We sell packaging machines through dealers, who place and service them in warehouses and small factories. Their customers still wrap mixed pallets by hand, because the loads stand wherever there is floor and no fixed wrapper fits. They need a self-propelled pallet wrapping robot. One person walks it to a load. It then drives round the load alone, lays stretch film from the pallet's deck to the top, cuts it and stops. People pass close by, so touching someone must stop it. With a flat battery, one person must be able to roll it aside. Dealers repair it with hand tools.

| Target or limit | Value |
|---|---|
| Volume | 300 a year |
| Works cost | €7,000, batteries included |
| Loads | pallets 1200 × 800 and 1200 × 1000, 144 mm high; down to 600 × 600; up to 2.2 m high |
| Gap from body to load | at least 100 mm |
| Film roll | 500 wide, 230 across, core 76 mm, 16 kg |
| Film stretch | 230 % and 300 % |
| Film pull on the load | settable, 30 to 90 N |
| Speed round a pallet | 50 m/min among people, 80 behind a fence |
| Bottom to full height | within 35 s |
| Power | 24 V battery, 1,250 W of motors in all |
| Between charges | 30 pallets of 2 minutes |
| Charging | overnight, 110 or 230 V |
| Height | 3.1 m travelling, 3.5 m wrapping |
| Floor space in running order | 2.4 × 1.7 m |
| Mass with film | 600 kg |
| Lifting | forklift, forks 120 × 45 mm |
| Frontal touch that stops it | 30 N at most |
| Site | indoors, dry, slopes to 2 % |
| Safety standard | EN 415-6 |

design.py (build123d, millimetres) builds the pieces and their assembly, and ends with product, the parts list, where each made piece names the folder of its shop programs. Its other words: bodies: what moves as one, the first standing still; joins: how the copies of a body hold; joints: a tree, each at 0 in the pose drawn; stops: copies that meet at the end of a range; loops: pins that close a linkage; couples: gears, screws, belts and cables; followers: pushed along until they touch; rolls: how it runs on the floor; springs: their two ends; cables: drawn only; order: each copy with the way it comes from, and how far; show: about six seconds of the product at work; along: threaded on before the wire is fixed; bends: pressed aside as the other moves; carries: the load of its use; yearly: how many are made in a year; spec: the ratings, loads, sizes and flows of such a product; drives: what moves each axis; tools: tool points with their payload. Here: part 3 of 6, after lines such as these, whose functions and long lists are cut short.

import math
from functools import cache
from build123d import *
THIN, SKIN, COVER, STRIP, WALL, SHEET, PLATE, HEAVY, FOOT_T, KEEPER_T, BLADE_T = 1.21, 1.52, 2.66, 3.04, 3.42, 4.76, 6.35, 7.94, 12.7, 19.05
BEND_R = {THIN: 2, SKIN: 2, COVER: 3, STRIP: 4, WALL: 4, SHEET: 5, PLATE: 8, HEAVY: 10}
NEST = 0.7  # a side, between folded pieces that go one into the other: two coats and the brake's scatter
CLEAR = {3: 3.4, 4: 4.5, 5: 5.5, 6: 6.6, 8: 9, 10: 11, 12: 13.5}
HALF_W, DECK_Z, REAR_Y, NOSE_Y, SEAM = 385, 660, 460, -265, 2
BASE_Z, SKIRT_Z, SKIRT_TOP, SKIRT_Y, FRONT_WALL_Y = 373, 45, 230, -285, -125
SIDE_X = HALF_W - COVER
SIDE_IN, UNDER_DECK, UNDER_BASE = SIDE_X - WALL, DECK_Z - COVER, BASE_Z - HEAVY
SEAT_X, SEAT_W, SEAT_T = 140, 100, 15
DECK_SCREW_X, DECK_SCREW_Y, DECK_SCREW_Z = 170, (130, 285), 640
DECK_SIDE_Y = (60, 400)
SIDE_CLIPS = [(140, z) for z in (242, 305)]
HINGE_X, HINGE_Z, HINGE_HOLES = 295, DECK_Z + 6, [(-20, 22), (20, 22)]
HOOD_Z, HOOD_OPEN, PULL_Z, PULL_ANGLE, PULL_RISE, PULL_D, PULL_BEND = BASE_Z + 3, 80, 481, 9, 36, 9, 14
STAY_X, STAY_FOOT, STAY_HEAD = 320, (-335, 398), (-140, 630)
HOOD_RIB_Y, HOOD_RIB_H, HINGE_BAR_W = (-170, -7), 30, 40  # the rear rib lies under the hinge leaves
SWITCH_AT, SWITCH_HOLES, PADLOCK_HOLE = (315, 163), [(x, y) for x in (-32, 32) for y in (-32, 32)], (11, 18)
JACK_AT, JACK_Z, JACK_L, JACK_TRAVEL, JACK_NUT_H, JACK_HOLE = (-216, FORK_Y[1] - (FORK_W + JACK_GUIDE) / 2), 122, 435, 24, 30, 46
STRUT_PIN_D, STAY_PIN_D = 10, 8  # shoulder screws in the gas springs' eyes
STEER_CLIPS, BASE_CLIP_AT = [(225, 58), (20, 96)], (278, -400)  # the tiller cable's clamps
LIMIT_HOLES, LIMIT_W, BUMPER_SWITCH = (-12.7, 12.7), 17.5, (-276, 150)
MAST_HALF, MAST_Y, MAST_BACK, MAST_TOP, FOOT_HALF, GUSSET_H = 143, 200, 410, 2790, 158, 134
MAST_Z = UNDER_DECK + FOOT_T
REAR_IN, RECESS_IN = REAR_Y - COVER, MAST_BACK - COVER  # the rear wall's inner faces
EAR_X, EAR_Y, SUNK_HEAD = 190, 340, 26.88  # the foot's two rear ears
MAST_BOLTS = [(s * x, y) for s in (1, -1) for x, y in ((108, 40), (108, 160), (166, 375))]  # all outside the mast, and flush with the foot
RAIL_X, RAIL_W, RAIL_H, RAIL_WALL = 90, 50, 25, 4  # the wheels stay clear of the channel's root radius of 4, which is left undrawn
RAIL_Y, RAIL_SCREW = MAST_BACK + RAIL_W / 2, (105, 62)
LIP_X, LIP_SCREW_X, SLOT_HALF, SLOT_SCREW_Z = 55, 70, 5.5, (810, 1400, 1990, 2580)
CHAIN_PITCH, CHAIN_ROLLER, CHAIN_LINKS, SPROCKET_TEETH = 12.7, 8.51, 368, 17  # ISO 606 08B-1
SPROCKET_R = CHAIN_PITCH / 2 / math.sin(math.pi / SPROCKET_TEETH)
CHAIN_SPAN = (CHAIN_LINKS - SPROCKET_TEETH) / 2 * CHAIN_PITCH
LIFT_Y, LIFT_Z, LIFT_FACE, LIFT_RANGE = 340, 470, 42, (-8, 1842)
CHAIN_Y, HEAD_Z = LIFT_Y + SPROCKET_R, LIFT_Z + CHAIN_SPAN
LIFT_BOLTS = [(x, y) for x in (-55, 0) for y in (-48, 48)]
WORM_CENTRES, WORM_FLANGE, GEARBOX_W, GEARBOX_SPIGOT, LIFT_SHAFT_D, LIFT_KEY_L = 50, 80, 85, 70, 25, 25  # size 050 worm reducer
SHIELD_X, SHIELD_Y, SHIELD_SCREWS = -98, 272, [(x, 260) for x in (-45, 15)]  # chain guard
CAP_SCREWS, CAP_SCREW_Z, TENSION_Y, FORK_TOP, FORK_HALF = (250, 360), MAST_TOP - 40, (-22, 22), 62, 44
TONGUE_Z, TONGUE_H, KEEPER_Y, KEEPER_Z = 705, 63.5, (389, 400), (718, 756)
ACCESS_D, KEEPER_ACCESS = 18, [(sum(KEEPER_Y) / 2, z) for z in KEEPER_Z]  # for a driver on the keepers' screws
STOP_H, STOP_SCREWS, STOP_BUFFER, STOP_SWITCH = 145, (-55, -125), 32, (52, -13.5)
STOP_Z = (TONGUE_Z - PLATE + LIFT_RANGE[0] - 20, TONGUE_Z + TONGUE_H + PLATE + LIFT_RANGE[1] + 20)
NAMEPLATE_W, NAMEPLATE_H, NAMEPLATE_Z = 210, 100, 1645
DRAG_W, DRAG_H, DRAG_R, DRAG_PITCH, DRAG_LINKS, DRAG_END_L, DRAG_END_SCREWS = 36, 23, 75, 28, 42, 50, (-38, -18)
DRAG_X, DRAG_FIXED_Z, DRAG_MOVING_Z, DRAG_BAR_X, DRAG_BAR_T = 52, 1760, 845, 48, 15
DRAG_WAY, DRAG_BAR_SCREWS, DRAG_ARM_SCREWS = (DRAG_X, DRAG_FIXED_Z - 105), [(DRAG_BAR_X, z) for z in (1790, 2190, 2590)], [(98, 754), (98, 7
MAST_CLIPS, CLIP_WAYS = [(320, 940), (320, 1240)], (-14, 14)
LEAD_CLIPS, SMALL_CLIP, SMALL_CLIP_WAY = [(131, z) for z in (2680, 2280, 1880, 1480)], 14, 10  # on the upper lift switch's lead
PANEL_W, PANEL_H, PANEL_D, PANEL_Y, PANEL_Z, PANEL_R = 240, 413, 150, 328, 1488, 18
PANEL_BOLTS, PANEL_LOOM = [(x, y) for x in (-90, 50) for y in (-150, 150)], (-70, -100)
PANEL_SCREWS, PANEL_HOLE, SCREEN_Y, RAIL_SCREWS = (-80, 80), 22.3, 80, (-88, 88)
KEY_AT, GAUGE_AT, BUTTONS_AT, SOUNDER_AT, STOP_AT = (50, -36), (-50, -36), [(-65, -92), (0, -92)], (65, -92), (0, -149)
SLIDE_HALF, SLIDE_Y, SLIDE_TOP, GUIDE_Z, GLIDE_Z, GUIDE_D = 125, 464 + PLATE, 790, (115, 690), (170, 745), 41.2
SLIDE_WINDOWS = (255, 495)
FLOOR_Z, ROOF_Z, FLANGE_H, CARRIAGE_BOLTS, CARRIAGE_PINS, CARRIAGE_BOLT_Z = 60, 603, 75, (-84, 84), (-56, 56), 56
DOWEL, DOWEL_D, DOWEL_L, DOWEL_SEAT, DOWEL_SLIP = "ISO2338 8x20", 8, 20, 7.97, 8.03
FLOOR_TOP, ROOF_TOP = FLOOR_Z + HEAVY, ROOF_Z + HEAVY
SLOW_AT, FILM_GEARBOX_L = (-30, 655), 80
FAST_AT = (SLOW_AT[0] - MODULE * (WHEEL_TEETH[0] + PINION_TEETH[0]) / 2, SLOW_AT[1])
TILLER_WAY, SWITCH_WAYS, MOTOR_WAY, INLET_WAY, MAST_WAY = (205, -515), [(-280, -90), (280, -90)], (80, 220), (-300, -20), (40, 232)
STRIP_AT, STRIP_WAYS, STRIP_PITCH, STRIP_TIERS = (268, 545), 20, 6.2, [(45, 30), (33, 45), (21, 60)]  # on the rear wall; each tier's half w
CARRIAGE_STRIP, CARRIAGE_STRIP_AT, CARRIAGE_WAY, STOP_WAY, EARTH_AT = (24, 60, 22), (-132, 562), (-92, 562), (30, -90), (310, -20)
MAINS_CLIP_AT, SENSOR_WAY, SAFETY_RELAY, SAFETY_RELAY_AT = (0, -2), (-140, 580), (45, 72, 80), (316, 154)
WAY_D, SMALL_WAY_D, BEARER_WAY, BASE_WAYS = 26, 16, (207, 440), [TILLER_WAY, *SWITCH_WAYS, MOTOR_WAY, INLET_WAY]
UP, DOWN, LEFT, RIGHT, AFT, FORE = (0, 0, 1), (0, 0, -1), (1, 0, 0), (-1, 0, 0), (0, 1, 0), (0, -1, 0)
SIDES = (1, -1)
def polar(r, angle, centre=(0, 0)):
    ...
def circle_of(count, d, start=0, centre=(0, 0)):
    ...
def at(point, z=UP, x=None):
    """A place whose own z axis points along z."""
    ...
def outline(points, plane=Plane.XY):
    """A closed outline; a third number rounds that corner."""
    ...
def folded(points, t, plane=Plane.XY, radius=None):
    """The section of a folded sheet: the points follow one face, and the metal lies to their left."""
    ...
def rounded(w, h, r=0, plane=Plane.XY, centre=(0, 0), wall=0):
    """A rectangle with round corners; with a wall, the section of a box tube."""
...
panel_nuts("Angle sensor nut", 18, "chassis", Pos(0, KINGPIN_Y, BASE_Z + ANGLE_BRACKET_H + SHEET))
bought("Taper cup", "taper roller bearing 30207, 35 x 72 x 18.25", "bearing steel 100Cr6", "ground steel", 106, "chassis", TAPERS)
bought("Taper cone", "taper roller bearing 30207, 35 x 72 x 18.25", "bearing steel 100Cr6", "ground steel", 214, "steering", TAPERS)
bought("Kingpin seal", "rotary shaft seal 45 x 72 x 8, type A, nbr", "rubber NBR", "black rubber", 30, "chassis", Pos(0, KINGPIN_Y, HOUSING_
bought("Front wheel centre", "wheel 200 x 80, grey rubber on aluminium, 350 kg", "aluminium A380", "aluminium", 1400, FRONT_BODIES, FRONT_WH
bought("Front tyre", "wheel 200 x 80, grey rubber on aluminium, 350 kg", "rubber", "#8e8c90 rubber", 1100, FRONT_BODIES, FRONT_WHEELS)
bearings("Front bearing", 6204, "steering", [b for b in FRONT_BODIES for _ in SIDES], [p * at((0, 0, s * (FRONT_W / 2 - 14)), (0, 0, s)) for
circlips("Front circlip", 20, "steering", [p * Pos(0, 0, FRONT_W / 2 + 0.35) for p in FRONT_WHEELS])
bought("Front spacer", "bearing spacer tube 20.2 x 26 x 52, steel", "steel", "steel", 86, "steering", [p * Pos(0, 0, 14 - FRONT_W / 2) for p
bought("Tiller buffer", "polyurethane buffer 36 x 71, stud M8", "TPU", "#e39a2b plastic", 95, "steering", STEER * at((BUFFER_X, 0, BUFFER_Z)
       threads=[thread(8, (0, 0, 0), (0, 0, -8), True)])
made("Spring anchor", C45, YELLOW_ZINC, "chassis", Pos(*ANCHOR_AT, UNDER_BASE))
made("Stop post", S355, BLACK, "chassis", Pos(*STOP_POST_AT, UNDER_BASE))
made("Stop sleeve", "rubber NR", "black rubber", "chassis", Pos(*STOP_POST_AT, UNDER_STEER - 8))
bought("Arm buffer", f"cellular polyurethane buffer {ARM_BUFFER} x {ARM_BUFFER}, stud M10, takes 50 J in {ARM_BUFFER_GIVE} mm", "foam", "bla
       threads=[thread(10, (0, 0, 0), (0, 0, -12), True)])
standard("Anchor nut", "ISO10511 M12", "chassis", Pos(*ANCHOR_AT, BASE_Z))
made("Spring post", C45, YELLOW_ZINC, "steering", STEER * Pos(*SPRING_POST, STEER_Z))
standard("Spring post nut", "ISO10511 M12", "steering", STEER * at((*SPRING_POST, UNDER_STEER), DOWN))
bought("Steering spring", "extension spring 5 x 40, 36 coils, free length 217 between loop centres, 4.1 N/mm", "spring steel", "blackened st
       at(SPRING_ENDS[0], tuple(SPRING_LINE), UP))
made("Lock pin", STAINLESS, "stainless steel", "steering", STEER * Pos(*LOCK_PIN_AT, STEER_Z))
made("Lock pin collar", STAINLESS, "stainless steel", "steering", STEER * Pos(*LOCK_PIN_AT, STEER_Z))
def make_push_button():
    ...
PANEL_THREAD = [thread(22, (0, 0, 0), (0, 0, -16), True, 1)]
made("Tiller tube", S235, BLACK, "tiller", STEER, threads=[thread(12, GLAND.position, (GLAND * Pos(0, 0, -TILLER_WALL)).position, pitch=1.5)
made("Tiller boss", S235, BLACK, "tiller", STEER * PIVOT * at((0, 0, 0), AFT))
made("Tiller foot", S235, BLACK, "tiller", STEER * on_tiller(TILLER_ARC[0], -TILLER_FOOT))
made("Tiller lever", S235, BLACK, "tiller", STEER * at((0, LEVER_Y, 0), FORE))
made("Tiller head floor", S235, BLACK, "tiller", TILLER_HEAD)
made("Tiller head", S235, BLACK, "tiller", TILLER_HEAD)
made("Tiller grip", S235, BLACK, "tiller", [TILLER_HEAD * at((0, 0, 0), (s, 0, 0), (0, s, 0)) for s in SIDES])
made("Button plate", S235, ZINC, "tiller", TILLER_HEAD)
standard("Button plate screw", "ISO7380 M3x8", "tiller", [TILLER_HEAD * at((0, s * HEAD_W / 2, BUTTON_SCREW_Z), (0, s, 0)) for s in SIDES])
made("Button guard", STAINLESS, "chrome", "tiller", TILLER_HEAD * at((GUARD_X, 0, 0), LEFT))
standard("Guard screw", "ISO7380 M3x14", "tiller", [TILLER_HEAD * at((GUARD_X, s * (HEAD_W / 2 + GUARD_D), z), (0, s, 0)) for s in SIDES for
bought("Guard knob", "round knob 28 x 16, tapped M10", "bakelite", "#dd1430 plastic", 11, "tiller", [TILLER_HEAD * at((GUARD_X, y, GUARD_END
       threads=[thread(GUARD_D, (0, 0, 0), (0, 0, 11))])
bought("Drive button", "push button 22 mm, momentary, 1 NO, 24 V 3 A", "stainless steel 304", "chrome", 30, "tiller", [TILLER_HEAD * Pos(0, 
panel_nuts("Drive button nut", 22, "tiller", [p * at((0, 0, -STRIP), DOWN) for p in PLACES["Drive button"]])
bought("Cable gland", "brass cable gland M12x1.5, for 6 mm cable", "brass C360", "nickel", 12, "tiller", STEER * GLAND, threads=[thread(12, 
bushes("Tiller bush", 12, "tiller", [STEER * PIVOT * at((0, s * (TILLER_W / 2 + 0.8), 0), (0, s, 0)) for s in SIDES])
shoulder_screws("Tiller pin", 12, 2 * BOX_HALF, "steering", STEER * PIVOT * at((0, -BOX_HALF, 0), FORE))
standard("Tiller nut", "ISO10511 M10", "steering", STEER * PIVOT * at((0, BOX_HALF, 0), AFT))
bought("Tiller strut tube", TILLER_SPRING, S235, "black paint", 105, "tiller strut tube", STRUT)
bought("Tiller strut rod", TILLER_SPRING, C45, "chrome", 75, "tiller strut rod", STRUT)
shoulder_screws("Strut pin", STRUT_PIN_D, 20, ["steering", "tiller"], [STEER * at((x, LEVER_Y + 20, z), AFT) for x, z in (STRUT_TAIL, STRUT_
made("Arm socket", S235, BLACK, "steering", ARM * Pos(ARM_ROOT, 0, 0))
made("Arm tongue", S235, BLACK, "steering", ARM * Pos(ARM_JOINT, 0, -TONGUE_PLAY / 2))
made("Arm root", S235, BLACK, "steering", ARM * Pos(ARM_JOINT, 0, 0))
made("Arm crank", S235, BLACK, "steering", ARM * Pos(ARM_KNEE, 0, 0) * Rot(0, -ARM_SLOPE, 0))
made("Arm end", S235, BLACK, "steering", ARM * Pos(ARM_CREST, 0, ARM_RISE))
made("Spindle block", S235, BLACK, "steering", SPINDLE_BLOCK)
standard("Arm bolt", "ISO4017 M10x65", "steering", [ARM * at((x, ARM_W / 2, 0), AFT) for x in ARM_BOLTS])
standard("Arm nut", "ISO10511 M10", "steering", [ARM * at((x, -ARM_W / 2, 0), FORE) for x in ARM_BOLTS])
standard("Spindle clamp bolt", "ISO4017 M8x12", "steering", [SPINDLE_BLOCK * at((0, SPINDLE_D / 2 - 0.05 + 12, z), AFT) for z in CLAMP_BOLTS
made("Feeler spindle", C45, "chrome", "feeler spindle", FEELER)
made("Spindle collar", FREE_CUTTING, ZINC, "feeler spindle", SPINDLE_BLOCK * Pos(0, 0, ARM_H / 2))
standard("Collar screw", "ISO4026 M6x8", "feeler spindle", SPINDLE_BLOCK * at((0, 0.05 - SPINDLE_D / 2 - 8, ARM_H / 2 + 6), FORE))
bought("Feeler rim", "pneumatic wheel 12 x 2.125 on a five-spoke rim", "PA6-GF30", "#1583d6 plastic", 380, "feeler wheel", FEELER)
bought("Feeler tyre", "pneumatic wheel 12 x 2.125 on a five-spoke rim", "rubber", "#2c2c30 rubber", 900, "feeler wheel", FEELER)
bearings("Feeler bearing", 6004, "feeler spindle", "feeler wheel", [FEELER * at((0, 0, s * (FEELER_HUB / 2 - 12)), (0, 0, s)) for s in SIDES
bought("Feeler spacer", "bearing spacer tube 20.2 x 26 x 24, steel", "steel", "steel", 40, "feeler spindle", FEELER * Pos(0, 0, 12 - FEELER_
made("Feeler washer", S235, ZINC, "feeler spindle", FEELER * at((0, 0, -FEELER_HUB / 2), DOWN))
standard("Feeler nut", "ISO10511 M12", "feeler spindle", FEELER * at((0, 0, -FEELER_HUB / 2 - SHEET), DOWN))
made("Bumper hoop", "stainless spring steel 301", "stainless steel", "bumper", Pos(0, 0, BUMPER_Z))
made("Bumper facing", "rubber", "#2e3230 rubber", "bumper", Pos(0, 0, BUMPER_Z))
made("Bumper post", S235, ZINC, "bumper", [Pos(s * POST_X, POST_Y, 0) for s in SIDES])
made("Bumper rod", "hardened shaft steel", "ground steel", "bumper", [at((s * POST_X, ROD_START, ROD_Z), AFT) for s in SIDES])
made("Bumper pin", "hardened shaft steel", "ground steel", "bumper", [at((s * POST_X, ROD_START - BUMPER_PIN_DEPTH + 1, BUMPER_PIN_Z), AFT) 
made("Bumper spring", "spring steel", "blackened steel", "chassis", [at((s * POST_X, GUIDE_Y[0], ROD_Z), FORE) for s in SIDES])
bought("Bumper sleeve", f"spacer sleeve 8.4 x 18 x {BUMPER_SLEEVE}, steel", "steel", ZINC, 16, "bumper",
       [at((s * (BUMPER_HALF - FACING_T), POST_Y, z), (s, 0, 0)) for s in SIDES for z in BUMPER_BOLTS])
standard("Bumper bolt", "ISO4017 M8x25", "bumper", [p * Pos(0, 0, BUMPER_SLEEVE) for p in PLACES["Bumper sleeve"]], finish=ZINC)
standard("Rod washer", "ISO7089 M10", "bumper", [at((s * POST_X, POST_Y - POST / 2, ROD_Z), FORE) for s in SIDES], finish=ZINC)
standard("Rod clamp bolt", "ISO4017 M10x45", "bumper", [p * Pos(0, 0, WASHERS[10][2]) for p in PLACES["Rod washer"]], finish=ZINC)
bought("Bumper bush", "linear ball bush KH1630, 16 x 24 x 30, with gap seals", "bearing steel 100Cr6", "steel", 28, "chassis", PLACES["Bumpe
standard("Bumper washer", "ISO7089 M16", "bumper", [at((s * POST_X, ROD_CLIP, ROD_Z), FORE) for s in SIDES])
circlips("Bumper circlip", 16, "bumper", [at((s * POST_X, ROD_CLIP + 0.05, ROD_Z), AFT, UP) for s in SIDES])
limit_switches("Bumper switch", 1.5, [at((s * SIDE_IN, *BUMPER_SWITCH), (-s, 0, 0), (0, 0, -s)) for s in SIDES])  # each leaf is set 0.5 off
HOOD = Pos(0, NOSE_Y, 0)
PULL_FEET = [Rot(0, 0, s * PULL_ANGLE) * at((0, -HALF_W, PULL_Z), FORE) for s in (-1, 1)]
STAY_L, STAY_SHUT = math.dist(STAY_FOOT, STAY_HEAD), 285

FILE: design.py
def hinge_leaf(knuckles):
    """Adds a leaf that lies toward +y, with knuckles (start, length) on the x axis."""
    extrude(rounded(70, 28, 3, Plane.XY.offset(-6), (0, 21)), 4)
    for x, length in knuckles:
        boss(11.6, length, (x, 0, 0), LEFT)
        block(length, 12, 3.5, (x + length / 2, 6, -5.5))
    holes(CLEAR[5], HINGE_HOLES)


def make_deck_leaf():
    with BuildPart() as part:
        hinge_leaf([(-35, 17), (18, 17)])
        boss(5, 70, (-35, 0, 0), LEFT)
    return part.part


def make_hood_leaf():
    with BuildPart() as part:
        hinge_leaf([(-17.8, 35.6)])
        holes(5.1, [(0, 0)], Plane.YZ)
    return part.part


def make_disconnect_body():
    with BuildPart() as part:
        extrude(rounded(82, 82, 8), 28)
        chamfer(part.edges().group_by(Axis.Z)[-1], 2)
        boss(56, 40, way=DOWN)
        block(6.04, 6.04, 14, (0, 0, 28))
        for s in SIDES:
            boss(10, 16, (0, s * 15, -40), DOWN)
        holes(CLEAR[5], SWITCH_HOLES)
        holes(10, SWITCH_HOLES, Plane.XY.offset(28), 18)
        holes(9, [PADLOCK_HOLE], Plane.XZ.offset(41), 10)
    return part.part


def make_disconnect_knob():
    with BuildPart() as part:
        boss(62, 6)
        extrude(Rot(0, 0, 215) * outline([(-33, -8, 4), (33, -5, 3), (33, 5, 3), (-33, 8, 4)]), 22)
        block(6, 6, 15, mode=Mode.SUBTRACT)
    return part.part


made("Left deck", S235, BLACK, "chassis", Pos())
made("Right deck", S235, BLACK, "chassis", Pos())
bought("Jack plug", "blanking grommet, hole 46, panel 2.7", "rubber EPDM", "black rubber", 10, "chassis", Pos(*JACK_AT, DECK_Z))
standard("Deck screw", "ISO7380 M5x8", "chassis", [Pos(s * DECK_SCREW_X, y, DECK_Z) for s in SIDES for y in DECK_SCREW_Y]
         + [at((s * HALF_W, y, DECK_SCREW_Z), (s, 0, 0)) for s in SIDES for y in DECK_SIDE_Y], finish="blackened steel")
made("Hood top", DC01, RED, "hood", HOOD * Pos(0, 0, DECK_Z - SKIN))
made("Hood wall", DC01, RED, "hood", HOOD)
made("Hood rib", S235, RED, "hood", [at((0, y, DECK_Z - SKIN), FORE) for y in HOOD_RIB_Y])
made("Hood lug", S235, RED, "hood", at((STAY_X + 10, 0, 0), LEFT))
bought("Hood trim", "push-on edge trim 6.5 x 16 for 1.5 mm sheet, EPDM on a steel clip core", "rubber EPDM", "black rubber", 190, "hood", HOOD, flexible=True)
made("Hood pull", STAINLESS, "chrome", "hood", HOOD * Pos(0, -HALF_W, PULL_Z))
bought("Pull rosette", "large washer 5.3 x 18 x 2, stainless", STAINLESS, "chrome", 4, "hood", [HOOD * p for p in PULL_FEET])
standard("Pull screw", "ISO4762 M5x12", "hood", [HOOD * p * at((0, 0, -SKIN), DOWN) for p in PULL_FEET])
bought("Deck leaf", "cabinet hinge 70 x 70, die-cast zinc, 25 kg a pair", "zinc", "black paint", 85, "chassis", [Pos(s * HINGE_X, 0, HINGE_Z) for s in SIDES])
bought("Hood leaf", "cabinet hinge 70 x 70, die-cast zinc, 25 kg a pair", "zinc", "black paint", 75, "hood", [p * Rot(0, 0, 180) for p in PLACES["Deck leaf"]])
standard("Deck leaf screw", "ISO7380 M5x14", "chassis", [p * Pos(x, y, -2) for p in PLACES["Deck leaf"] for x, y in HINGE_HOLES], finish="blackened steel")
standard("Hood leaf screw", "ISO7380 M5x12", "hood", [p * Pos(x, y, -2) for p in PLACES["Hood leaf"] for x, y in HINGE_HOLES], finish="blackened steel")
standard("Hood leaf nut", "ISO10511 M5", "hood", [p * at((0, 0, -4 - SKIN), DOWN) for p in PLACES["Hood leaf screw"]])
STAY_WAY = (0, (STAY_FOOT[0] - STAY_HEAD[0]) / STAY_L, (STAY_FOOT[1] - STAY_HEAD[1]) / STAY_L)
HOOD_SPRING = "gas spring 8/18, eyes 19 wide, stroke 200, length 485, 250 N"  # rod down; the hood's weight wins when it is shut, the spring when it is open
bought("Hood stay tube", HOOD_SPRING, S235, "black paint", 165, "hood stay tube", at((STAY_X, *STAY_HEAD), LEFT, STAY_WAY))
bought("Hood stay rod", HOOD_SPRING, C45, "chrome", 115, "hood stay rod", at((STAY_X, *STAY_HEAD), LEFT, STAY_WAY))
shoulder_screws("Stay pin", STAY_PIN_D, 20, ["chassis", "hood"], [at((STAY_X - 10, *p), RIGHT) for p in (STAY_FOOT, STAY_HEAD)])
bought("Disconnect body", "battery disconnect switch 48 V 200 A", "PA6-GF30", "#f2b51c plastic", 310, "chassis", Pos(*SWITCH_AT, DECK_Z))
bought("Disconnect knob", "battery disconnect switch 48 V 200 A", "PA6-GF30", "#dd1430 plastic", 30, "chassis", Pos(*SWITCH_AT, DECK_Z + 28))
standard("Disconnect screw", "ISO4762 M5x20", "chassis", [Pos(SWITCH_AT[0] + x, SWITCH_AT[1] + y, DECK_Z + 10) for x, y in SWITCH_HOLES])
standard("Disconnect nut", "ISO10511 M5", "chassis", [at((SWITCH_AT[0] + x, SWITCH_AT[1] + y, UNDER_DECK), DOWN) for x, y in SWITCH_HOLES])


# ---------------------------------------------------------------- mast and lift
PANEL = at((MAST_HALF, PANEL_Y, PANEL_Z), LEFT)
LIFT = at((0, LIFT_Y, LIFT_Z), LEFT)
LIFT_HEAD = at((0, LIFT_Y, HEAD_Z), LEFT, FORE)
STOPS = [Pos(0, MAST_BACK, STOP_Z[0]), Pos(0, MAST_BACK, STOP_Z[1]) * Rot(0, 180, 0)]
GEARBOX_SCREWS, LIFT_MOTOR = circle_of(4, 85, 45), LIFT * at((-WORM_FLANGE, WORM_CENTRES, LIFT_FACE + GEARBOX_W / 2), RIGHT)


def make_mast():
    with BuildPart() as part:
        extrude(folded([(-MAST_HALF, MAST_BACK - STRIP), (-MAST_HALF, MAST_Y), (MAST_HALF, MAST_Y), (MAST_HALF, MAST_BACK - STRIP)],
                       STRIP, Plane.XY.offset(MAST_Z)), MAST_TOP - MAST_Z)
        side = Plane(PANEL)
        holes(CLINCH[6][0], PANEL_BOLTS, side, 5)
        holes(ACCESS_D, KEEPER_ACCESS, Plane.YZ.offset(MAST_HALF), 5)
        holes(WAY_D, [PANEL_LOOM], side, 5)
        holes(CLEAR[6], [(y, CAP_SCREW_Z) for y in CAP_SCREWS], Plane.YZ)
        holes(CLEAR[5], MAST_CLIPS, Plane.YZ.offset(MAST_HALF), 5)
    return part.part


def make_mast_back():
    with BuildPart() as part:
        extrude(outline([(LIP_X, MAST_Z), (MAST_HALF, MAST_Z), (MAST_HALF, MAST_TOP), (LIP_X, MAST_TOP)]), STRIP / 2, both=True)
        window(rounded(36, 44, 8, centre=DRAG_WAY))
        holes(CLINCH[5][0], [(LIP_SCREW_X, z) for z in SLOT_SCREW_Z])
        holes(CLINCH[6][0], [(LIP_SCREW_X, STOP_Z[1] - z) for z in STOP_SCREWS])
        holes(CLEAR[5], LEAD_CLIPS)
    return part.part


def make_mast_foot():
    side = [(FOOT_HALF, SEAM, 4), (FOOT_HALF, EAR_Y, 6), (EAR_X, EAR_Y, 8), (EAR_X, MAST_BACK, 8)]
    with BuildPart() as part:
        extrude(outline(side + [(-x, y, r) for x, y, r in side[::-1]]), FOOT_T)
        window(rounded(150, 126, 20, centre=(0, LIFT_Y - 11)))
        holes(40, [MAST_WAY])
        with Locations(*[(x, y, FOOT_T) for x, y in MAST_BOLTS]):
            CounterSinkHole(CLEAR[12] / 2, SUNK_HEAD / 2, counter_sink_angle=90)
    return part.part


def make_mast_gusset():
    with BuildPart() as part:
        extrude(outline([(6, 0), (MAST_Y + 40, 0), (MAST_Y + 40, GUSSET_H), (MAST_Y, GUSSET_H), (6, 6)]), PLATE / 2, both=True)
    return part.part


def mast_rail(side):
    half = RAIL_W / 2
    section = [(0, -half), (RAIL_H, -half), (RAIL_H, RAIL_WALL - half), (RAIL_WALL, RAIL_WALL - half),
               (RAIL_WALL, half - RAIL_WALL), (RAIL_H, half - RAIL_WALL), (RAIL_H, half), (0, half)]
    with BuildPart() as part:
        extrude(outline([(y, x) for x, y in section], Plane.XY.offset(SKIRT_Z)), MAST_TOP - SKIRT_Z, UP)
        holes(6, [(RAIL_SCREW[0] - RAIL_X, RAIL_SCREW[1])], Plane.YZ.offset(side * half), 6)
    return part.part


def make_left_rail():
    return mast_rail(1)


def make_right_rail():
    return mast_rail(-1)


def make_mast_cap():
    half = MAST_HALF - STRIP - NEST
    with BuildPart() as part:
        extrude(folded([(half, -56), (half, 0), (-half, 0), (-half, -56)], HEAVY, Plane.XZ.offset(-MAST_Y - 7.5)), MAST_Y - MAST_BACK + 15)
        holes(6, [(y, CAP_SCREW_Z - MAST_TOP) for y in CAP_SCREWS], Plane.YZ)
        holes(CLEAR[8], [(0, LIFT_Y + y) for y in TENSION_Y])
    return part.part


def make_tensioner_fork():
    half = FORK_HALF + HEAVY
    with BuildPart() as part:
        extrude(folded([(half, -15), (half, FORK_TOP), (-half, FORK_TOP), (-half, -15)], HEAVY, Plane.XZ), 35, both=True)
        holes(12.2, [(0, 0)], Plane.YZ)
        holes(8, [(0, y) for y in TENSION_Y])
    return part.part


def make_slot_cover():
    with BuildPart() as part:
        extrude(outline([(SLOT_HALF, MAST_Z + 4), (RAIL_X - 8, MAST_Z + 4), (RAIL_X - 8, STOP_Z[1] - 2), (SLOT_HALF, STOP_Z[1] - 2)]), SKIN / 2, both=True)
        holes(CLEAR[5], [(LIP_SCREW_X, z) for z in SLOT_SCREW_Z])
    return part.part


def make_cable_slot_cover():
    with BuildPart() as part:
        add(make_slot_cover())
        holes(WAY_D, [DRAG_WAY])
        holes(CLEAR[5], DRAG_BAR_SCREWS)
    return part.part


def make_stop_bracket():
    half = RAIL_X - 8
    with BuildPart() as part:
        extrude(folded([(47, 0), (0, 0), (0, -STOP_H)], HEAVY, Plane.YZ), half, both=True)
        for s in SIDES:
            block(half, 60, 30, (s * (22 + half / 2), 28, -26), Mode.SUBTRACT)
            block(half - 30, HEAVY, 24, (s * (half + 30) / 2, HEAVY / 2, -28))
        holes(8, [(0, STOP_BUFFER)])
        holes(SMALL_WAY_D, [STOP_WAY], Plane.XZ)
        holes(CLEAR[6], [(s * LIP_SCREW_X, z) for s in SIDES for z in STOP_SCREWS], Plane.XZ)
        holes(4, [(STOP_SWITCH[0] + x, STOP_SWITCH[1]) for x in LIMIT_HOLES], Plane.XZ)
    return part.part


def make_lift_bracket():
    high = LIFT_Z - BASE_Z
    with BuildPart() as part:
        extrude(folded([(-72, 0), (LIFT_FACE, 0), (LIFT_FACE, high + 55)], HEAVY, Plane.XZ), 62, both=True)
        holes(GEARBOX_SPIGOT + 0.3, [(0, high)], Plane.YZ)
        holes(CLEAR[8], [(y, high + z) for y, z in GEARBOX_SCREWS], Plane.YZ)
        holes(CLEAR[8], LIFT_BOLTS)
    return part.part


def make_chain_guard():  # shuts the sprocket off from the battery bay
    high, gap, edge = UNDER_DECK - BASE_Z - 4, SKIN + BEND_R[SKIN] + 0.5, LIFT_FACE - 1
    with BuildPart() as part:
        extrude(folded([(SHIELD_X, RECESS_IN - 3), (SHIELD_X, SHIELD_Y), (edge, SHIELD_Y)], SKIN, Plane.XY.offset(gap)), high - gap - SEAT_T, UP)
        extrude(folded([(SHIELD_Y - 22, 0), (SHIELD_Y + SKIN, 0), (SHIELD_Y + SKIN, high)], SKIN, Plane.YZ.offset(edge)), edge - SHIELD_X - 12, RIGHT)
        window(rounded(40, 200, 8, Plane.XZ, (edge, high)))
        holes(CLEAR[5], SHIELD_SCREWS)
    return part.part


def make_lift_gearbox():  # its mounting face is z = 0
    with BuildPart() as part:
        extrude(rounded(120, 144, 8, centre=(0, 12)), GEARBOX_W)
        boss(GEARBOX_SPIGOT, 2.5, way=DOWN)
        for d, length in ((66, 22), (84, 8)):
            boss(d, length, (-WORM_FLANGE, WORM_CENTRES, GEARBOX_W / 2), LEFT)
        holes(40.1, [(0, 0)])
        holes(85.1, [(0, 0)], Plane.XY.offset(GEARBOX_W / 2), 10.1)
        holes(8, GEARBOX_SCREWS, depth=14)
    return part.part


def make_lift_shaft():
    hub = GEARBOX_W / 2 - 10
    with BuildPart() as part:
        revolve(turned([(LIFT_SHAFT_D, 29.4), (32, LIFT_FACE - 24.4), (40, hub), (85, 20), (40, hub)], z=-5))
        key_seat(LIFT_SHAFT_D, 10, LIFT_KEY_L)
    return part.part


def make_dc_motor():
    with BuildPart() as part:
        revolve(turned([(84, 12), (80, 122), (82, 26)], edge=1))
        for s in SIDES:
            boss(18, 46, (0, 0, 146), (s, 0, 0))  # brush caps
    return part.part


def sprocket_teeth():
    """Adds the toothed disc of an 08B sprocket; a gap points along +x."""
    seat, tip = CHAIN_ROLLER / 2 + 0.03, SPROCKET_R + 2.4
    with BuildSketch() as disc:
        Circle(tip)
        with PolarLocations(SPROCKET_R, SPROCKET_TEETH):
            Circle(seat, mode=Mode.SUBTRACT)
            Polygon((-1.6, -3.9), (4, -6.2), (4, 6.2), (-1.6, 3.9), align=None, mode=Mode.SUBTRACT)
    extrude(disc.sketch, 3.6, both=True)


def make_drive_sprocket():
    with BuildPart() as part:
        sprocket_teeth()
        boss(52, 24.4)
        holes(LIFT_SHAFT_D, [(0, 0)])
        keyway(LIFT_SHAFT_D)
        boss(6, 30, (0, 0, 15), LEFT, Mode.SUBTRACT)
    return part.part


def make_head_sprocket():
    with BuildPart() as part:
        sprocket_teeth()
        Cylinder(22, 12)
        holes(26.1, [(0, 0)])
        Cylinder(16.05, 6.1, mode=Mode.SUBTRACT)
    return part.part


def make_head_sprocket_race():
    with BuildPart() as part:
        revolve(turned([(26, FORK_HALF - 3), (32, 6), (26, FORK_HALF - 3)], 12.1, 0, -FORK_HALF))
    return part.part

def make_lift_chain():
    """About the drive sprocket at the origin and the head sprocket on +y."""
    run, rollers = CHAIN_SPAN / CHAIN_PITCH, []
    for k in range(CHAIN_LINKS // 2):
        x, y = (SPROCKET_R, k * CHAIN_PITCH) if k < run else polar(SPROCKET_R, (k - run) * 360 / SPROCKET_TEETH, (0, CHAIN_SPAN))
        rollers += [(x, y), (-x, CHAIN_SPAN - y)]
    with BuildPart() as part:
        with BuildSketch(Plane.XY.offset(3.9), Plane.XY.offset(-7.2)):
            with Locations((0, CHAIN_SPAN / 2)):
                SlotCenterToCenter(CHAIN_SPAN, 2 * SPROCKET_R + 11.8, 90)
                SlotCenterToCenter(CHAIN_SPAN, 2 * SPROCKET_R - 11.8, 90, mode=Mode.SUBTRACT)
        extrude(amount=3.3)
        with Locations(*rollers):
            Cylinder(CHAIN_ROLLER / 2, 7.8)
    return part.part


def make_access_plug(hole, panel):
    with BuildPart() as part:
        revolve(turned([(hole + 2, 2), (hole, panel), (hole + 4, 1.5)], z=-panel - 2))
    return part.part


def make_nameplate():
    with BuildPart() as part:
        extrude(rounded(NAMEPLATE_W, NAMEPLATE_H, 2), SKIN)
    return part.part


def make_cable_clip():
    with BuildPart() as part:
        extrude(rounded(44, 20, 3, centre=(9, 0)), 20)
        holes(9.5, [(18, 10)], Plane.XZ)
        holes(5, [(0, 0)], depth=12)
    return part.part


def make_mast_clip():
    with BuildPart() as part:
        extrude(rounded(50, 20, 3), 20)
        holes(10.2, [(x, 10) for x in CLIP_WAYS], Plane.XZ)
        holes(5, [(0, 0)], depth=12)
    return part.part


def make_small_clip(d):
    """A clamp block for one cable of that diameter."""
    with BuildPart() as part:
        extrude(rounded(SMALL_CLIP + SMALL_CLIP_WAY, SMALL_CLIP, 2, centre=(SMALL_CLIP_WAY / 2, 0)), SMALL_CLIP)
        holes(d, [(SMALL_CLIP_WAY, SMALL_CLIP / 2)], Plane.XZ)
        holes(5, [(0, 0)], depth=11)
    return part.part


made("Mast foot", S235, BLACK, "chassis", Pos(0, 0, UNDER_DECK))
made("Mast", S235, BLACK, "chassis", Pos())
made("Mast back", S235, BLACK, "chassis", [at((0, MAST_BACK - STRIP / 2, 0), (0, -s, 0), (s, 0, 0)) for s in SIDES])
made("Mast gusset", S235, BLACK, "chassis", [at((s * (MAST_HALF + PLATE / 2), 0, MAST_Z), LEFT) for s in SIDES])
made("Left rail", S235, BLACK, "chassis", Pos(RAIL_X, RAIL_Y, 0) * Rot(0, 0, -90))
made("Right rail", S235, BLACK, "chassis", Pos(-RAIL_X, RAIL_Y, 0) * Rot(0, 0, 90))
standard("Mast bolt", "ISO10642 M12x30", "chassis", [Pos(x, y, MAST_Z) for x, y in MAST_BOLTS])
standard("Rail screw", "ISO4017 M6x12", "chassis", [at((s * RAIL_SCREW[0], RECESS_IN, RAIL_SCREW[1]), FORE) for s in SIDES])
made("Nameplate", "aluminium 5052-H32", "white paint", "chassis", at((0, MAST_Y, NAMEPLATE_Z), FORE))
bought("Access plug", "blanking grommet, hole 18, panel 3", "rubber EPDM", "black rubber", 2, "chassis", [at((MAST_HALF, *p), LEFT) for p in KEEPER_ACCESS])
made("Mast cap", S235, BLACK, "chassis", Pos(0, 0, MAST_TOP))
standard("Cap screw", "ISO7380 M6x12", "chassis", [at((s * MAST_HALF, y, CAP_SCREW_Z), (s, 0, 0)) for s in SIDES for y in CAP_SCREWS], finish="blackened steel")
made("Tensioner fork", S235, ZINC, "chassis", Pos(0, LIFT_Y, HEAD_Z))
standard("Tension bolt", "ISO4017 M8x40", "chassis", [Pos(0, LIFT_Y + y, MAST_TOP) for y in TENSION_Y])
standard("Tension nut", "ISO10511 M8", "chassis", [at((0, LIFT_Y + y, MAST_TOP - HEAVY), DOWN) for y in TENSION_Y])
bought("Head sprocket", "idler sprocket 08B-1, 17 teeth, with sealed ball bearing", C45, "steel", 210, "head sprocket", LIFT_HEAD)
bought("Head sprocket race", "idler sprocket 08B-1, 17 teeth, with sealed ball bearing", "bearing steel 100Cr6", "ground steel", 200, "chassis", LIFT_HEAD)
standard("Head bolt", "ISO4017 M12x120", "chassis", LIFT_HEAD * Pos(0, 0, FORK_HALF + HEAVY))
standard("Head nut", "ISO10511 M12", "chassis", LIFT_HEAD * at((0, 0, -FORK_HALF - HEAVY), DOWN))
bought("Lift chain", f"roller chain 08B-1, simplex, {CHAIN_LINKS} pitches", "steel", "grey steel", 3270, "chassis", LIFT)
made("Cable slot cover", DC01, BLACK, "chassis", at((0, MAST_BACK + SKIN / 2, 0), FORE, LEFT))
made("Slot cover", DC01, BLACK, "chassis", at((0, MAST_BACK + SKIN / 2, 0), AFT, RIGHT))
standard("Slot cover screw", "ISO7380 M5x8", "chassis", [at((s * LIP_SCREW_X, MAST_BACK + SKIN, z), AFT) for s in SIDES for z in SLOT_SCREW_Z])
standard("Slot cover nut", "CLINCH M5", "chassis", [p * at((0, 0, -SKIN - STRIP), DOWN) for p in PLACES["Slot cover screw"]])
made("Stop bracket", S235, BLACK, "chassis", STOPS)
standard("Stop bracket screw", "ISO4762 M6x16", "chassis", [p * at((s * LIP_SCREW_X, HEAVY, z), AFT) for p in STOPS for s in SIDES for z in STOP_SCREWS])
standard("Stop bracket nut", "CLINCH M6", "chassis", [p * at((s * LIP_SCREW_X, -t, z), FORE) for p, t in zip(STOPS, (COVER, STRIP)) for s in SIDES[::-1] for z in STOP_SCREWS])
bought("Lift buffer", "rubber stop buffer 28 x 20, stud M8", "rubber NR", "black rubber", 25, "chassis", [p * Pos(0, STOP_BUFFER, 0) for p in STOPS],
       threads=[thread(8, (0, 0, 0), (0, 0, -10), True)])
limit_switches("Lift switch", 4, [p * at((STOP_SWITCH[0], HEAVY, STOP_SWITCH[1]), AFT, RIGHT) for p in STOPS])
made("Lift bracket", S235, ZINC, "chassis", Pos(0, LIFT_Y, BASE_Z))
standard("Lift bracket bolt", "ISO4762 M8x14", "chassis", [Pos(x, LIFT_Y + y, BASE_Z + HEAVY) for x, y in LIFT_BOLTS])
# The carriage asks 30 N m of the sprocket. The lift driver's 11.5 A give 56 N m, or 1600 N, at most, and the PLC stops the lift when its encoder stalls.
# The encoder gives the carriage's height, counted from the lower switch.
LIFT_DRIVE = "worm gearbox 050, 80:1, 65 N m, with DC motor 24 V 250 W 1500 rpm, Hall encoder and spring brake 2 N m"
bought("Lift gearbox", LIFT_DRIVE, "aluminium A380", "#3a62a8 paint", 2400, "chassis", LIFT * Pos(0, 0, LIFT_FACE),
       threads=[thread(8, (x, y, 0), (x, y, 14)) for x, y in GEARBOX_SCREWS])
bought("Lift motor", LIFT_DRIVE, "steel", "black paint", 3100, "chassis", LIFT_MOTOR)
bought("Lift brake", LIFT_DRIVE, "steel", ZINC, 700, "chassis", LIFT_MOTOR * Pos(0, 0, 160))
bought("Lift encoder", LIFT_DRIVE, "PA6-GF30", "black plastic", 40, "chassis", LIFT_MOTOR * Pos(0, 0, 196))
bought("Lift shaft", LIFT_DRIVE, C45, "steel", 1750, "lift sprocket", LIFT)
standard("Gearbox screw", "ISO4762 M8x20", "chassis", [LIFT * at((x, y, LIFT_FACE - HEAVY), DOWN) for x, y in GEARBOX_SCREWS])
keys("Lift key", LIFT_SHAFT_D, LIFT_KEY_L, "lift sprocket", LIFT * key_place(LIFT_SHAFT_D, 10))
bought("Drive sprocket", "sprocket 08B-1, 17 teeth, bore 25, keyway 8", C45, "steel", 420, "lift sprocket", LIFT, threads=[thread(6, (26, 0, 15), (keyway_top(LIFT_SHAFT_D), 0, 15))])
standard("Sprocket screw", "ISO4026 M6x10", "lift sprocket", LIFT * at((25.5, 0, 15), LEFT))
made("Chain guard", DC01, BLACK, "chassis", Pos(0, 0, BASE_Z))
standard("Chain guard screw", "ISO7380 M5x8", "chassis", [Pos(*p, BASE_Z + SKIN) for p in SHIELD_SCREWS])
bought("Cable clip", "cable clamp block for 9 mm cable, insert M5", "pa6", "black plastic", 18, "chassis",
       [at((*MAINS_CLIP_AT, UNDER_BASE), DOWN, FORE), *[at((SIDE_IN, *p), RIGHT) for p in SIDE_CLIPS]], threads=[thread(5, (0, 0, 0), (0, 0, 12))])
bought("Mast clip", "twin cable clamp block for 10 mm cables, insert M5", "pa6", "black plastic", 20, "chassis", [at((MAST_HALF - STRIP, *p), RIGHT) for p in MAST_CLIPS],
       threads=[thread(5, (0, 0, 0), (0, 0, 12))])
standard("Cable clip screw", "ISO7380 M5x12", "chassis", [at((MAST_HALF, *p), LEFT) for p in MAST_CLIPS], finish="blackened steel")
standard("Mains clip screw", "ISO7380 M5x16", "chassis", Pos(*MAINS_CLIP_AT, BASE_Z))
standard("Side clip screw", "ISO4762 M5x12", "chassis", [at((SIDE_X, *p), LEFT) for p in SIDE_CLIPS], finish=ZINC)
LOOP_BODIES, SMALL_CLIP_THREAD = ["steering", "steering", "chassis"], [thread(5, (0, 0, 0), (0, 0, 11))]
bought("Loop clip", "cable clamp block for 6 mm cable, insert M5", "pa6", "black plastic", 7, LOOP_BODIES,
       [*[STEER * at((*p, UNDER_STEER), DOWN, x) for p, x in zip(STEER_CLIPS, (AFT, LEFT))], at((*BASE_CLIP_AT, BASE_Z), UP, RIGHT)], threads=SMALL_CLIP_THREAD)
standard("Loop clip screw", "ISO7380 M5x16", LOOP_BODIES, [p * at((0, 0, -HEAVY), DOWN) for p in PLACES["Loop clip"]], finish="blackened steel")
bought("Lead clip", "cable clamp block for 4 mm cable, insert M5", "pa6", "black plastic", 7, "chassis", [at((x, MAST_BACK - STRIP, z), FORE, RIGHT) for x, z in LEAD_CLIPS],
       threads=SMALL_CLIP_THREAD)
standard("Lead clip screw", "ISO7380 M5x12", "chassis", [p * at((0, 0, -STRIP), DOWN) for p in PLACES["Lead clip"]], finish="blackened steel")

# ---------------------------------------------------------------- control box
FASCIA = PANEL * Pos(0, 0, PANEL_D)
PLC_Y, SCREEN_STUDS = -5, [(x, y) for x in (-92, 92) for y in (-63, 63)]
RAIL_BACKS = [PANEL * Pos(0, PLC_Y), at((STRIP_AT[0], REAR_Y, STRIP_AT[1]), FORE)]  # the far faces of the sheets that carry the two DIN rails


def make_control_box_back():
    half = PANEL_H / 2 - SKIN - NEST
    with BuildPart() as part:
        extrude(folded([(-half, 30), (-half, 0), (half, 0), (half, 30)], COVER, Plane.YZ), PANEL_W / 2 - 5, both=True)
        holes(CLEAR[6], PANEL_BOLTS)
        holes(WAY_D, [PANEL_LOOM])
        holes(CLINCH[5][0], [(x, 19) for x in PANEL_SCREWS], Plane.XZ)
        holes(4, [(x, PLC_Y) for x in RAIL_SCREWS])
    return part.part


def make_control_box_fascia():
    half = PANEL_H / 2
    with BuildPart() as part:
        extrude(folded([(half, 0), (half, PANEL_D), (-half, PANEL_D), (-half, 0)], SKIN, Plane.YZ, PANEL_R), PANEL_W / 2 - SKIN, both=True)
        window(rounded(168, 132, 2, centre=(0, SCREEN_Y)))
        holes(CLEAR[5], [(x, SCREEN_Y + y) for x, y in SCREEN_STUDS])
        holes(PANEL_HOLE, [KEY_AT, GAUGE_AT, *BUTTONS_AT, SOUNDER_AT, STOP_AT])  # IEC 60947-5-1, 22 mm
        holes(CLEAR[5], [(x, 19) for x in PANEL_SCREWS], Plane.XZ)
    return part.part


def make_control_box_cheek():
    half = PANEL_H / 2
    with BuildPart() as part:
        extrude(outline([(-half, 0), (half, 0), (half, PANEL_D, PANEL_R + SKIN), (-half, PANEL_D, PANEL_R + SKIN)]), SKIN / 2, both=True)
    return part.part


def make_din_rail():  # EN 60715, 35 x 7.5
    half = [(13.5, 0), (13.5, 6.5), (17.5, 6.5), (17.5, 7.5), (12.5, 7.5), (12.5, 1.5)]
    with BuildPart() as part:
        extrude(outline(half + [(-y, z) for y, z in half[::-1]], Plane.YZ), 100, both=True)
        holes(CLEAR[4], [(x, 0) for x in RAIL_SCREWS])
    return part.part


def rail_clip():
    """Cuts the foot that snaps onto an EN 60715 rail along x."""
    window(rounded(35, 1, plane=Plane.YZ, centre=(0, 7)))
    window(rounded(33.8, 8, plane=Plane.YZ, centre=(0, 3)))


def make_plc():
    with BuildPart() as part:
        extrude(outline([(-45, 3), (45, 3), (45, 44), (28, 44), (28, 66), (-28, 66), (-28, 44), (-45, 44)], Plane.YZ), 65, both=True)
        rail_clip()
        for s in SIDES:
            block(116, 10, 12, (0, s * 36, 44))  # plug-in terminal strips
    return part.part


def make_touch_panel():
    with BuildPart() as part:
        extrude(rounded(204, 146, 6), 10)
        block(166, 130, 32, (0, 0, -32))
        block(156, 92, 2, (0, 0, 9), Mode.SUBTRACT)
        for x, y in SCREEN_STUDS:
            boss(5, 10, (x, y, 0), DOWN)
    return part.part


def make_touch_screen():
    with BuildPart() as part:
        block(156, 92, 0.8, (0, 0, 9))
    return part.part


def make_key_switch():
    with BuildPart() as part:
        add(make_push_button())
        block(6, 24, 14, (0, 0, 9))
    return part.part


def make_battery_gauge():
    with BuildPart() as part:
        revolve(turned([(18, 18), (22, 16), (44, 8)], z=-34))
        boss(36, 1, (0, 0, 7), mode=Mode.SUBTRACT)
    return part.part


def make_stop_body():
    with BuildPart() as part:
        revolve(turned([(20, 30), (22, 16), (56, 1.5), (29.5, 9.5)], z=-46))
    return part.part


def make_stop_mushroom():
    with BuildPart() as part:
        revolve(outline([(0, 11), (11, 11), (11, 25), (20, 27), (20, 37, 6), (0, 38)], Plane.XZ))
    return part.part


made("Control box back", S235, RED, "chassis", PANEL)
standard("Control box bolt", "ISO4762 M6x10", "chassis", [PANEL * Pos(x, y, COVER) for x, y in PANEL_BOLTS])
standard("Control box nut", "CLINCH M6", "chassis", [PANEL * at((x, y, -STRIP), DOWN) for x, y in PANEL_BOLTS])
made("Control box fascia", DC01, RED, "chassis", PANEL)
made("Control box cheek", DC01, RED, "chassis", [PANEL * at((s * (PANEL_W - SKIN) / 2, 0, 0), LEFT) for s in SIDES])
standard("Fascia screw", "ISO7380 M5x8", "chassis", [PANEL * at((x, s * PANEL_H / 2, 19), (0, s, 0)) for s in SIDES for x in PANEL_SCREWS])

bought("Fascia washer", "self-adhesive rubber washer 5.5 x 18 x 0.8", "rubber EPDM", "black rubber", 0.2, "chassis", [p * Pos(0, 0, -SKIN - NEST) for p in PLACES["Fascia screw"]])
standard("Fascia nut", "CLINCH M5", "chassis", [p * at((0, 0, -SKIN - NEST - COVER), DOWN) for p in PLACES["Fascia screw"]])
bought("DIN rail", "top-hat rail EN 60715 35 x 7.5, 200 long", "steel", ZINC, 80, "chassis", [p * Pos(0, 0, COVER) for p in RAIL_BACKS])
standard("DIN rail stud", "STUD M4x10", "chassis", [p * Pos(x, 0) for p in RAIL_BACKS for x in RAIL_SCREWS])
standard("DIN rail nut", "ISO10511 M4", "chassis", [p * Pos(0, 0, COVER + 1.5) for p in PLACES["DIN rail stud"]])
bought("PLC", "PLC 24 V 6 W, 16 inputs (2 counting), 14 relay outputs 2 A in separately fed groups, 2 analogue inputs, 3 analogue outputs, radio start, rail clip", "PC-ABS V0", "light grey plastic", 450, "chassis", PANEL * Pos(0, PLC_Y, COVER))
bought("Touch panel", "colour touch panel 7 inch, 24 V 6 W", "PC-ABS V0", "dark grey plastic", 520, "chassis", FASCIA * Pos(0, SCREEN_Y, 0),
       threads=[thread(5, (x, y, 0), (x, y, -10), True) for x, y in SCREEN_STUDS])
bought("Touch screen", "colour touch panel 7 inch, 24 V 6 W", "glass", "#27384a plastic", 30, "chassis", FASCIA * Pos(0, SCREEN_Y, 0))
standard("Touch panel nut", "ISO4032 M5", "chassis", [FASCIA * at((x, SCREEN_Y + y, -SKIN), DOWN) for x, y in SCREEN_STUDS])
bought("Key switch", "key switch 22 mm, off, on and release with spring return, 4 poles, 24 V 5 A", "pa6", "black plastic", 40, "chassis", FASCIA * Pos(*KEY_AT), threads=PANEL_THREAD)
bought("Battery gauge", "battery gauge 24 V, for a 22 mm hole", "pa6", "black plastic", 30, "chassis", FASCIA * Pos(*GAUGE_AT), threads=PANEL_THREAD)
bought("Panel button", "push button 22 mm, momentary, 1 NO, lit 24 V", "stainless steel 304", "chrome", 30, "chassis", [FASCIA * Pos(*p) for p in BUTTONS_AT], threads=PANEL_THREAD)
bought("Sounder", "flashing sounder 22 mm, 24 V 0.5 W", "pa6", "#e39a2b plastic", 20, "chassis", FASCIA * Pos(*SOUNDER_AT), threads=PANEL_THREAD)
bought("Stop body", "emergency stop switch, one-piece 22 mm barrel, 40 mm head, 2 NC", "pa6", "#f2b51c plastic", 40, "chassis", FASCIA * Pos(*STOP_AT), threads=PANEL_THREAD)
bought("Stop mushroom", "emergency stop switch, one-piece 22 mm barrel, 40 mm head, 2 NC", "pa6", "#dd1430 plastic", 14, "chassis", FASCIA * Pos(*STOP_AT))
panel_nuts("Panel nut", 22, "chassis", [FASCIA * at((*p, -SKIN), DOWN) for p in (KEY_AT, GAUGE_AT, *BUTTONS_AT, SOUNDER_AT, STOP_AT)])

# ---------------------------------------------------------------- slide
SLIDE_IN, SLIDE_WEB = SLIDE_HALF - PLATE, SLIDE_Y - PLATE
GUIDE_X, GLIDE_X = RAIL_X + RAIL_WALL + 3, RAIL_X + RAIL_WALL + 0.3  # the inner faces of a guide wheel and of a side glide
GUIDES = [at((s * GUIDE_X, RAIL_Y, z), (s, 0, 0)) for s in SIDES for z in GUIDE_Z]
GUIDE_BODIES = [f"guide wheel {k + 1}" for k in range(len(GUIDES))]


def make_slide():
    with BuildPart() as part:
        extrude(folded([(SLIDE_HALF, MAST_BACK + 6), (SLIDE_HALF, SLIDE_Y), (-SLIDE_HALF, SLIDE_Y), (-SLIDE_HALF, MAST_BACK + 6)], PLATE, Plane.XY.offset(FLOOR_Z + 1)),
                SLIDE_TOP - FLOOR_Z - 1)
        holes(10.2, [(RAIL_Y, z) for z in GUIDE_Z], Plane.YZ)
        holes(10, [(RAIL_Y, z) for z in GLIDE_Z], Plane.YZ)
        holes(8, [(x, z + CARRIAGE_BOLT_Z) for x in CARRIAGE_BOLTS for z in (FLOOR_Z, ROOF_Z)], Plane.XZ)
        holes(DOWEL_SEAT, [(x, ROOF_Z + CARRIAGE_BOLT_Z) for x in CARRIAGE_PINS], Plane.XZ)
        holes(6, DRAG_ARM_SCREWS, Plane.XZ)
        for z in SLIDE_WINDOWS:
            window(rounded(140, 210, 30, Plane.XZ, (0, z)))
    return part.part


def make_lift_tongue():
    """Its teeth stand between the chain's rollers."""
    first = math.ceil((TONGUE_Z - 5 - LIFT_Z) / CHAIN_PITCH)
    with BuildPart() as part:
        with BuildSketch():
            add(outline([(CHAIN_Y - 3, TONGUE_Z), (SLIDE_WEB, TONGUE_Z), (SLIDE_WEB, TONGUE_Z + TONGUE_H), (CHAIN_Y - 3, TONGUE_Z + TONGUE_H)]))
            with Locations(*[(CHAIN_Y - 5, LIFT_Z + (first + k) * CHAIN_PITCH) for k in range(5)]):
                SlotCenterToCenter(10, CHAIN_ROLLER + 0.1, mode=Mode.SUBTRACT)
        extrude(amount=PLATE / 2, both=True)
        holes(5, [(y, z) for y in KEEPER_Y for z in KEEPER_Z])
    return part.part


def make_chain_keeper():
    with BuildPart() as part:
        extrude(outline([(PLATE / 2, CHAIN_Y + 7), (9.5, CHAIN_Y + 7), (9.5, CHAIN_Y - 6.3), (-7, CHAIN_Y - 6.3), (-7, CHAIN_Y - 18), (PLATE / 2 + 19, CHAIN_Y - 18, 5),
                         (PLATE / 2 + 19, MAST_BACK - 3), (PLATE / 2, MAST_BACK - 3)]), KEEPER_T / 2, both=True)
        holes(CLEAR[5], [(y, 0) for y in KEEPER_Y], Plane.YZ)
    return part.part


def make_tongue_rib():
    with BuildPart() as part:
        extrude(outline([(-40, MAST_BACK + 7), (27, MAST_BACK + 7), (27, SLIDE_WEB), (-75, SLIDE_WEB)]), PLATE)
    return part.part


def make_guide_stud():
    with BuildPart() as part:
        revolve(turned([(12, 2.4), groove(12), (12, 8), (17, SLIDE_IN - GUIDE_X - 13), (7.7, 3), (10, 17)], z=1.5))
    return part.part


def make_guide_wheel():
    with BuildPart() as part:
        revolve(turned([(GUIDE_D, 17)], [(24.5, 5), (27.92, 12)], 0.8))  # its lip and the rail's web keep it on the bearing
    return part.part


def make_glide_stud():
    with BuildPart() as part:
        revolve(turned([(22, 3), (10, 34)], z=6))
        window(hexagon(5, 43), 5)
    return part.part


def make_glide_pad():
    with BuildPart() as part:
        revolve(turned([(25, 6)], edge=1))
    return part.part


@cache
def make_dowel():
    with BuildPart() as part:
        revolve(turned([(DOWEL_D, DOWEL_L)]))
    return part.part


made("Slide", S235, BLACK, "carriage", Pos())
made("Lift tongue", S355, BLACK, "carriage", at((0, 0, 0), LEFT))
made("Tongue rib", S235, BLACK, "carriage", [Pos(0, 0, z) for z in (TONGUE_Z - PLATE, TONGUE_Z + TONGUE_H)])
made("Chain keeper", S235, ZINC, "carriage", [Pos(0, 0, z) for z in KEEPER_Z])
standard("Keeper screw", "ISO4762 M5x25", "carriage", [at((PLATE / 2 + 19, y, z), LEFT) for y in KEEPER_Y for z in KEEPER_Z])
made("Guide stud", C45, ZINC, "carriage", GUIDES)
made("Guide wheel", ACETAL, "white plastic", GUIDE_BODIES, GUIDES)
bearings("Guide bearing", 6001, "carriage", GUIDE_BODIES, [p * Pos(0, 0, 5) for p in GUIDES])
circlips("Guide circlip", 12, "carriage", [p * Pos(0, 0, 3.95) for p in GUIDES])
standard("Guide nut", "ISO10511 M10", "carriage", [p * Pos(0, 0, SLIDE_HALF - GUIDE_X) for p in GUIDES])
# The glides take the side loads on the rails' masked webs, and are set to the gauge of each mast as welded.
GLIDE, GLIDES = "adjustable glide, acetal pad 25 on a stud M10x34", [at((s * GLIDE_X, RAIL_Y, z), (s, 0, 0)) for s in SIDES for z in GLIDE_Z]
bought("Glide stud", GLIDE, "steel", ZINC, 28, "carriage", GLIDES, threads=[thread(10, (0, 0, 9), (0, 0, 43), True)])
bought("Glide pad", GLIDE, ACETAL, "white plastic", 4, "carriage", GLIDES)
standard("Glide nut", "ISO4032 M10", "carriage", [p * Pos(0, 0, SLIDE_HALF - GLIDE_X) for p in GLIDES])
standard("Carriage pin", DOWEL, "carriage", [at((x, SLIDE_WEB, ROOF_Z + CARRIAGE_BOLT_Z), AFT) for x in CARRIAGE_PINS])  # the head hangs on these while it is bolted

# ---------------------------------------------------------------- energy chain
# It stands behind the mast with its bow on top: one leg lies on a bar between the rails, the other comes down to an arm on the slide. Both ends grip the cables.
DRAG_BACK = MAST_BACK + SKIN + DRAG_BAR_T
DRAG_FRONT = DRAG_BACK + 2 * DRAG_R + DRAG_H

DRAG_ENDS = [Pos(DRAG_X, DRAG_BACK, DRAG_FIXED_Z), Pos(DRAG_X, DRAG_FRONT, DRAG_MOVING_Z) * Rot(0, 0, 180)]


def make_drag_bar():
    foot = DRAG_FIXED_Z - DRAG_END_L
    with BuildPart() as part:
        block(25, DRAG_BAR_T, STOP_Z[1] - 10 - foot, (DRAG_BAR_X, DRAG_BAR_T / 2, foot))
        holes(5, DRAG_BAR_SCREWS + [(DRAG_X, DRAG_FIXED_Z + z) for z in DRAG_END_SCREWS], Plane.XZ)
    return part.part


def make_drag_arm():
    web, low, high = DRAG_X + DRAG_W / 2 + 6, DRAG_MOVING_Z - DRAG_END_L - 5, DRAG_MOVING_Z + 5
    with BuildPart() as part:
        extrude(folded([(DRAG_X - DRAG_W / 2, DRAG_FRONT), (web, DRAG_FRONT), (web, SLIDE_Y), (web + 34, SLIDE_Y)], STRIP), high, UP)
        trim(outline([(SLIDE_WEB, SLIDE_TOP - 48), (SLIDE_Y + 15, SLIDE_TOP - 48), (DRAG_FRONT - 15, low), (DRAG_FRONT + 15, low),
                      (DRAG_FRONT + 15, high), (DRAG_FRONT - 15, high), (SLIDE_Y + 15, SLIDE_TOP), (SLIDE_WEB, SLIDE_TOP)], Plane.YZ))
        holes(CLEAR[6], DRAG_ARM_SCREWS, Plane.XZ)
        holes(5, [(DRAG_X, DRAG_MOVING_Z + z) for z in DRAG_END_SCREWS], Plane.XZ)
    return part.part


def make_energy_chain_end():
    """Its back lies on y = 0 and the first link hangs at z = 0."""
    with BuildPart() as part:
        block(DRAG_W, DRAG_H, DRAG_END_L, (0, DRAG_H / 2, -DRAG_END_L))
        block(25, DRAG_H, DRAG_END_L, (0, DRAG_H / 2 + 3, -DRAG_END_L), Mode.SUBTRACT)
        holes(CLEAR[5], [(0, z) for z in DRAG_END_SCREWS], Plane.XZ)
    return part.part


made("Drag bar", ALUMINIUM, "aluminium", "chassis", Pos(0, MAST_BACK + SKIN, 0))
standard("Drag bar screw", "ISO7380 M5x12", "chassis", [at((x, MAST_BACK, z), FORE) for x, z in DRAG_BAR_SCREWS])
made("Drag arm", S235, BLACK, "carriage", Pos())
standard("Drag arm screw", "ISO4762 M6x10", "carriage", [at((x, SLIDE_Y + STRIP, z), AFT) for x, z in DRAG_ARM_SCREWS])
bought("Energy chain end", f"energy chain 25 x 18 inside, bend radius {DRAG_R}, {DRAG_LINKS} links of {DRAG_PITCH}, with end brackets and strain relief", "PA6-GF30", "black plastic", 22,
       ["chassis", "carriage"], DRAG_ENDS)
standard("Energy chain screw", "ISO7380 M5x12", ["chassis"] * 2 + ["carriage"] * 2, [p * at((0, 3, z), AFT) for p in DRAG_ENDS for z in DRAG_END_SCREWS])

# ---------------------------------------------------------------- pre-stretch carriage
# The film runs from the reel round the entry idler, in an S round the slow and the fast roller, round the exit idler, past the cutter, and round the dancer to the load.
ROLLERS_AT, ROLLER_BODIES = [SLOW_AT, FAST_AT], ["slow roller", "fast roller"]
CUPS = [at((*p, z), way) for p in ROLLERS_AT for z, way in ((FLOOR_Z, DOWN), (ROOF_TOP, UP))]
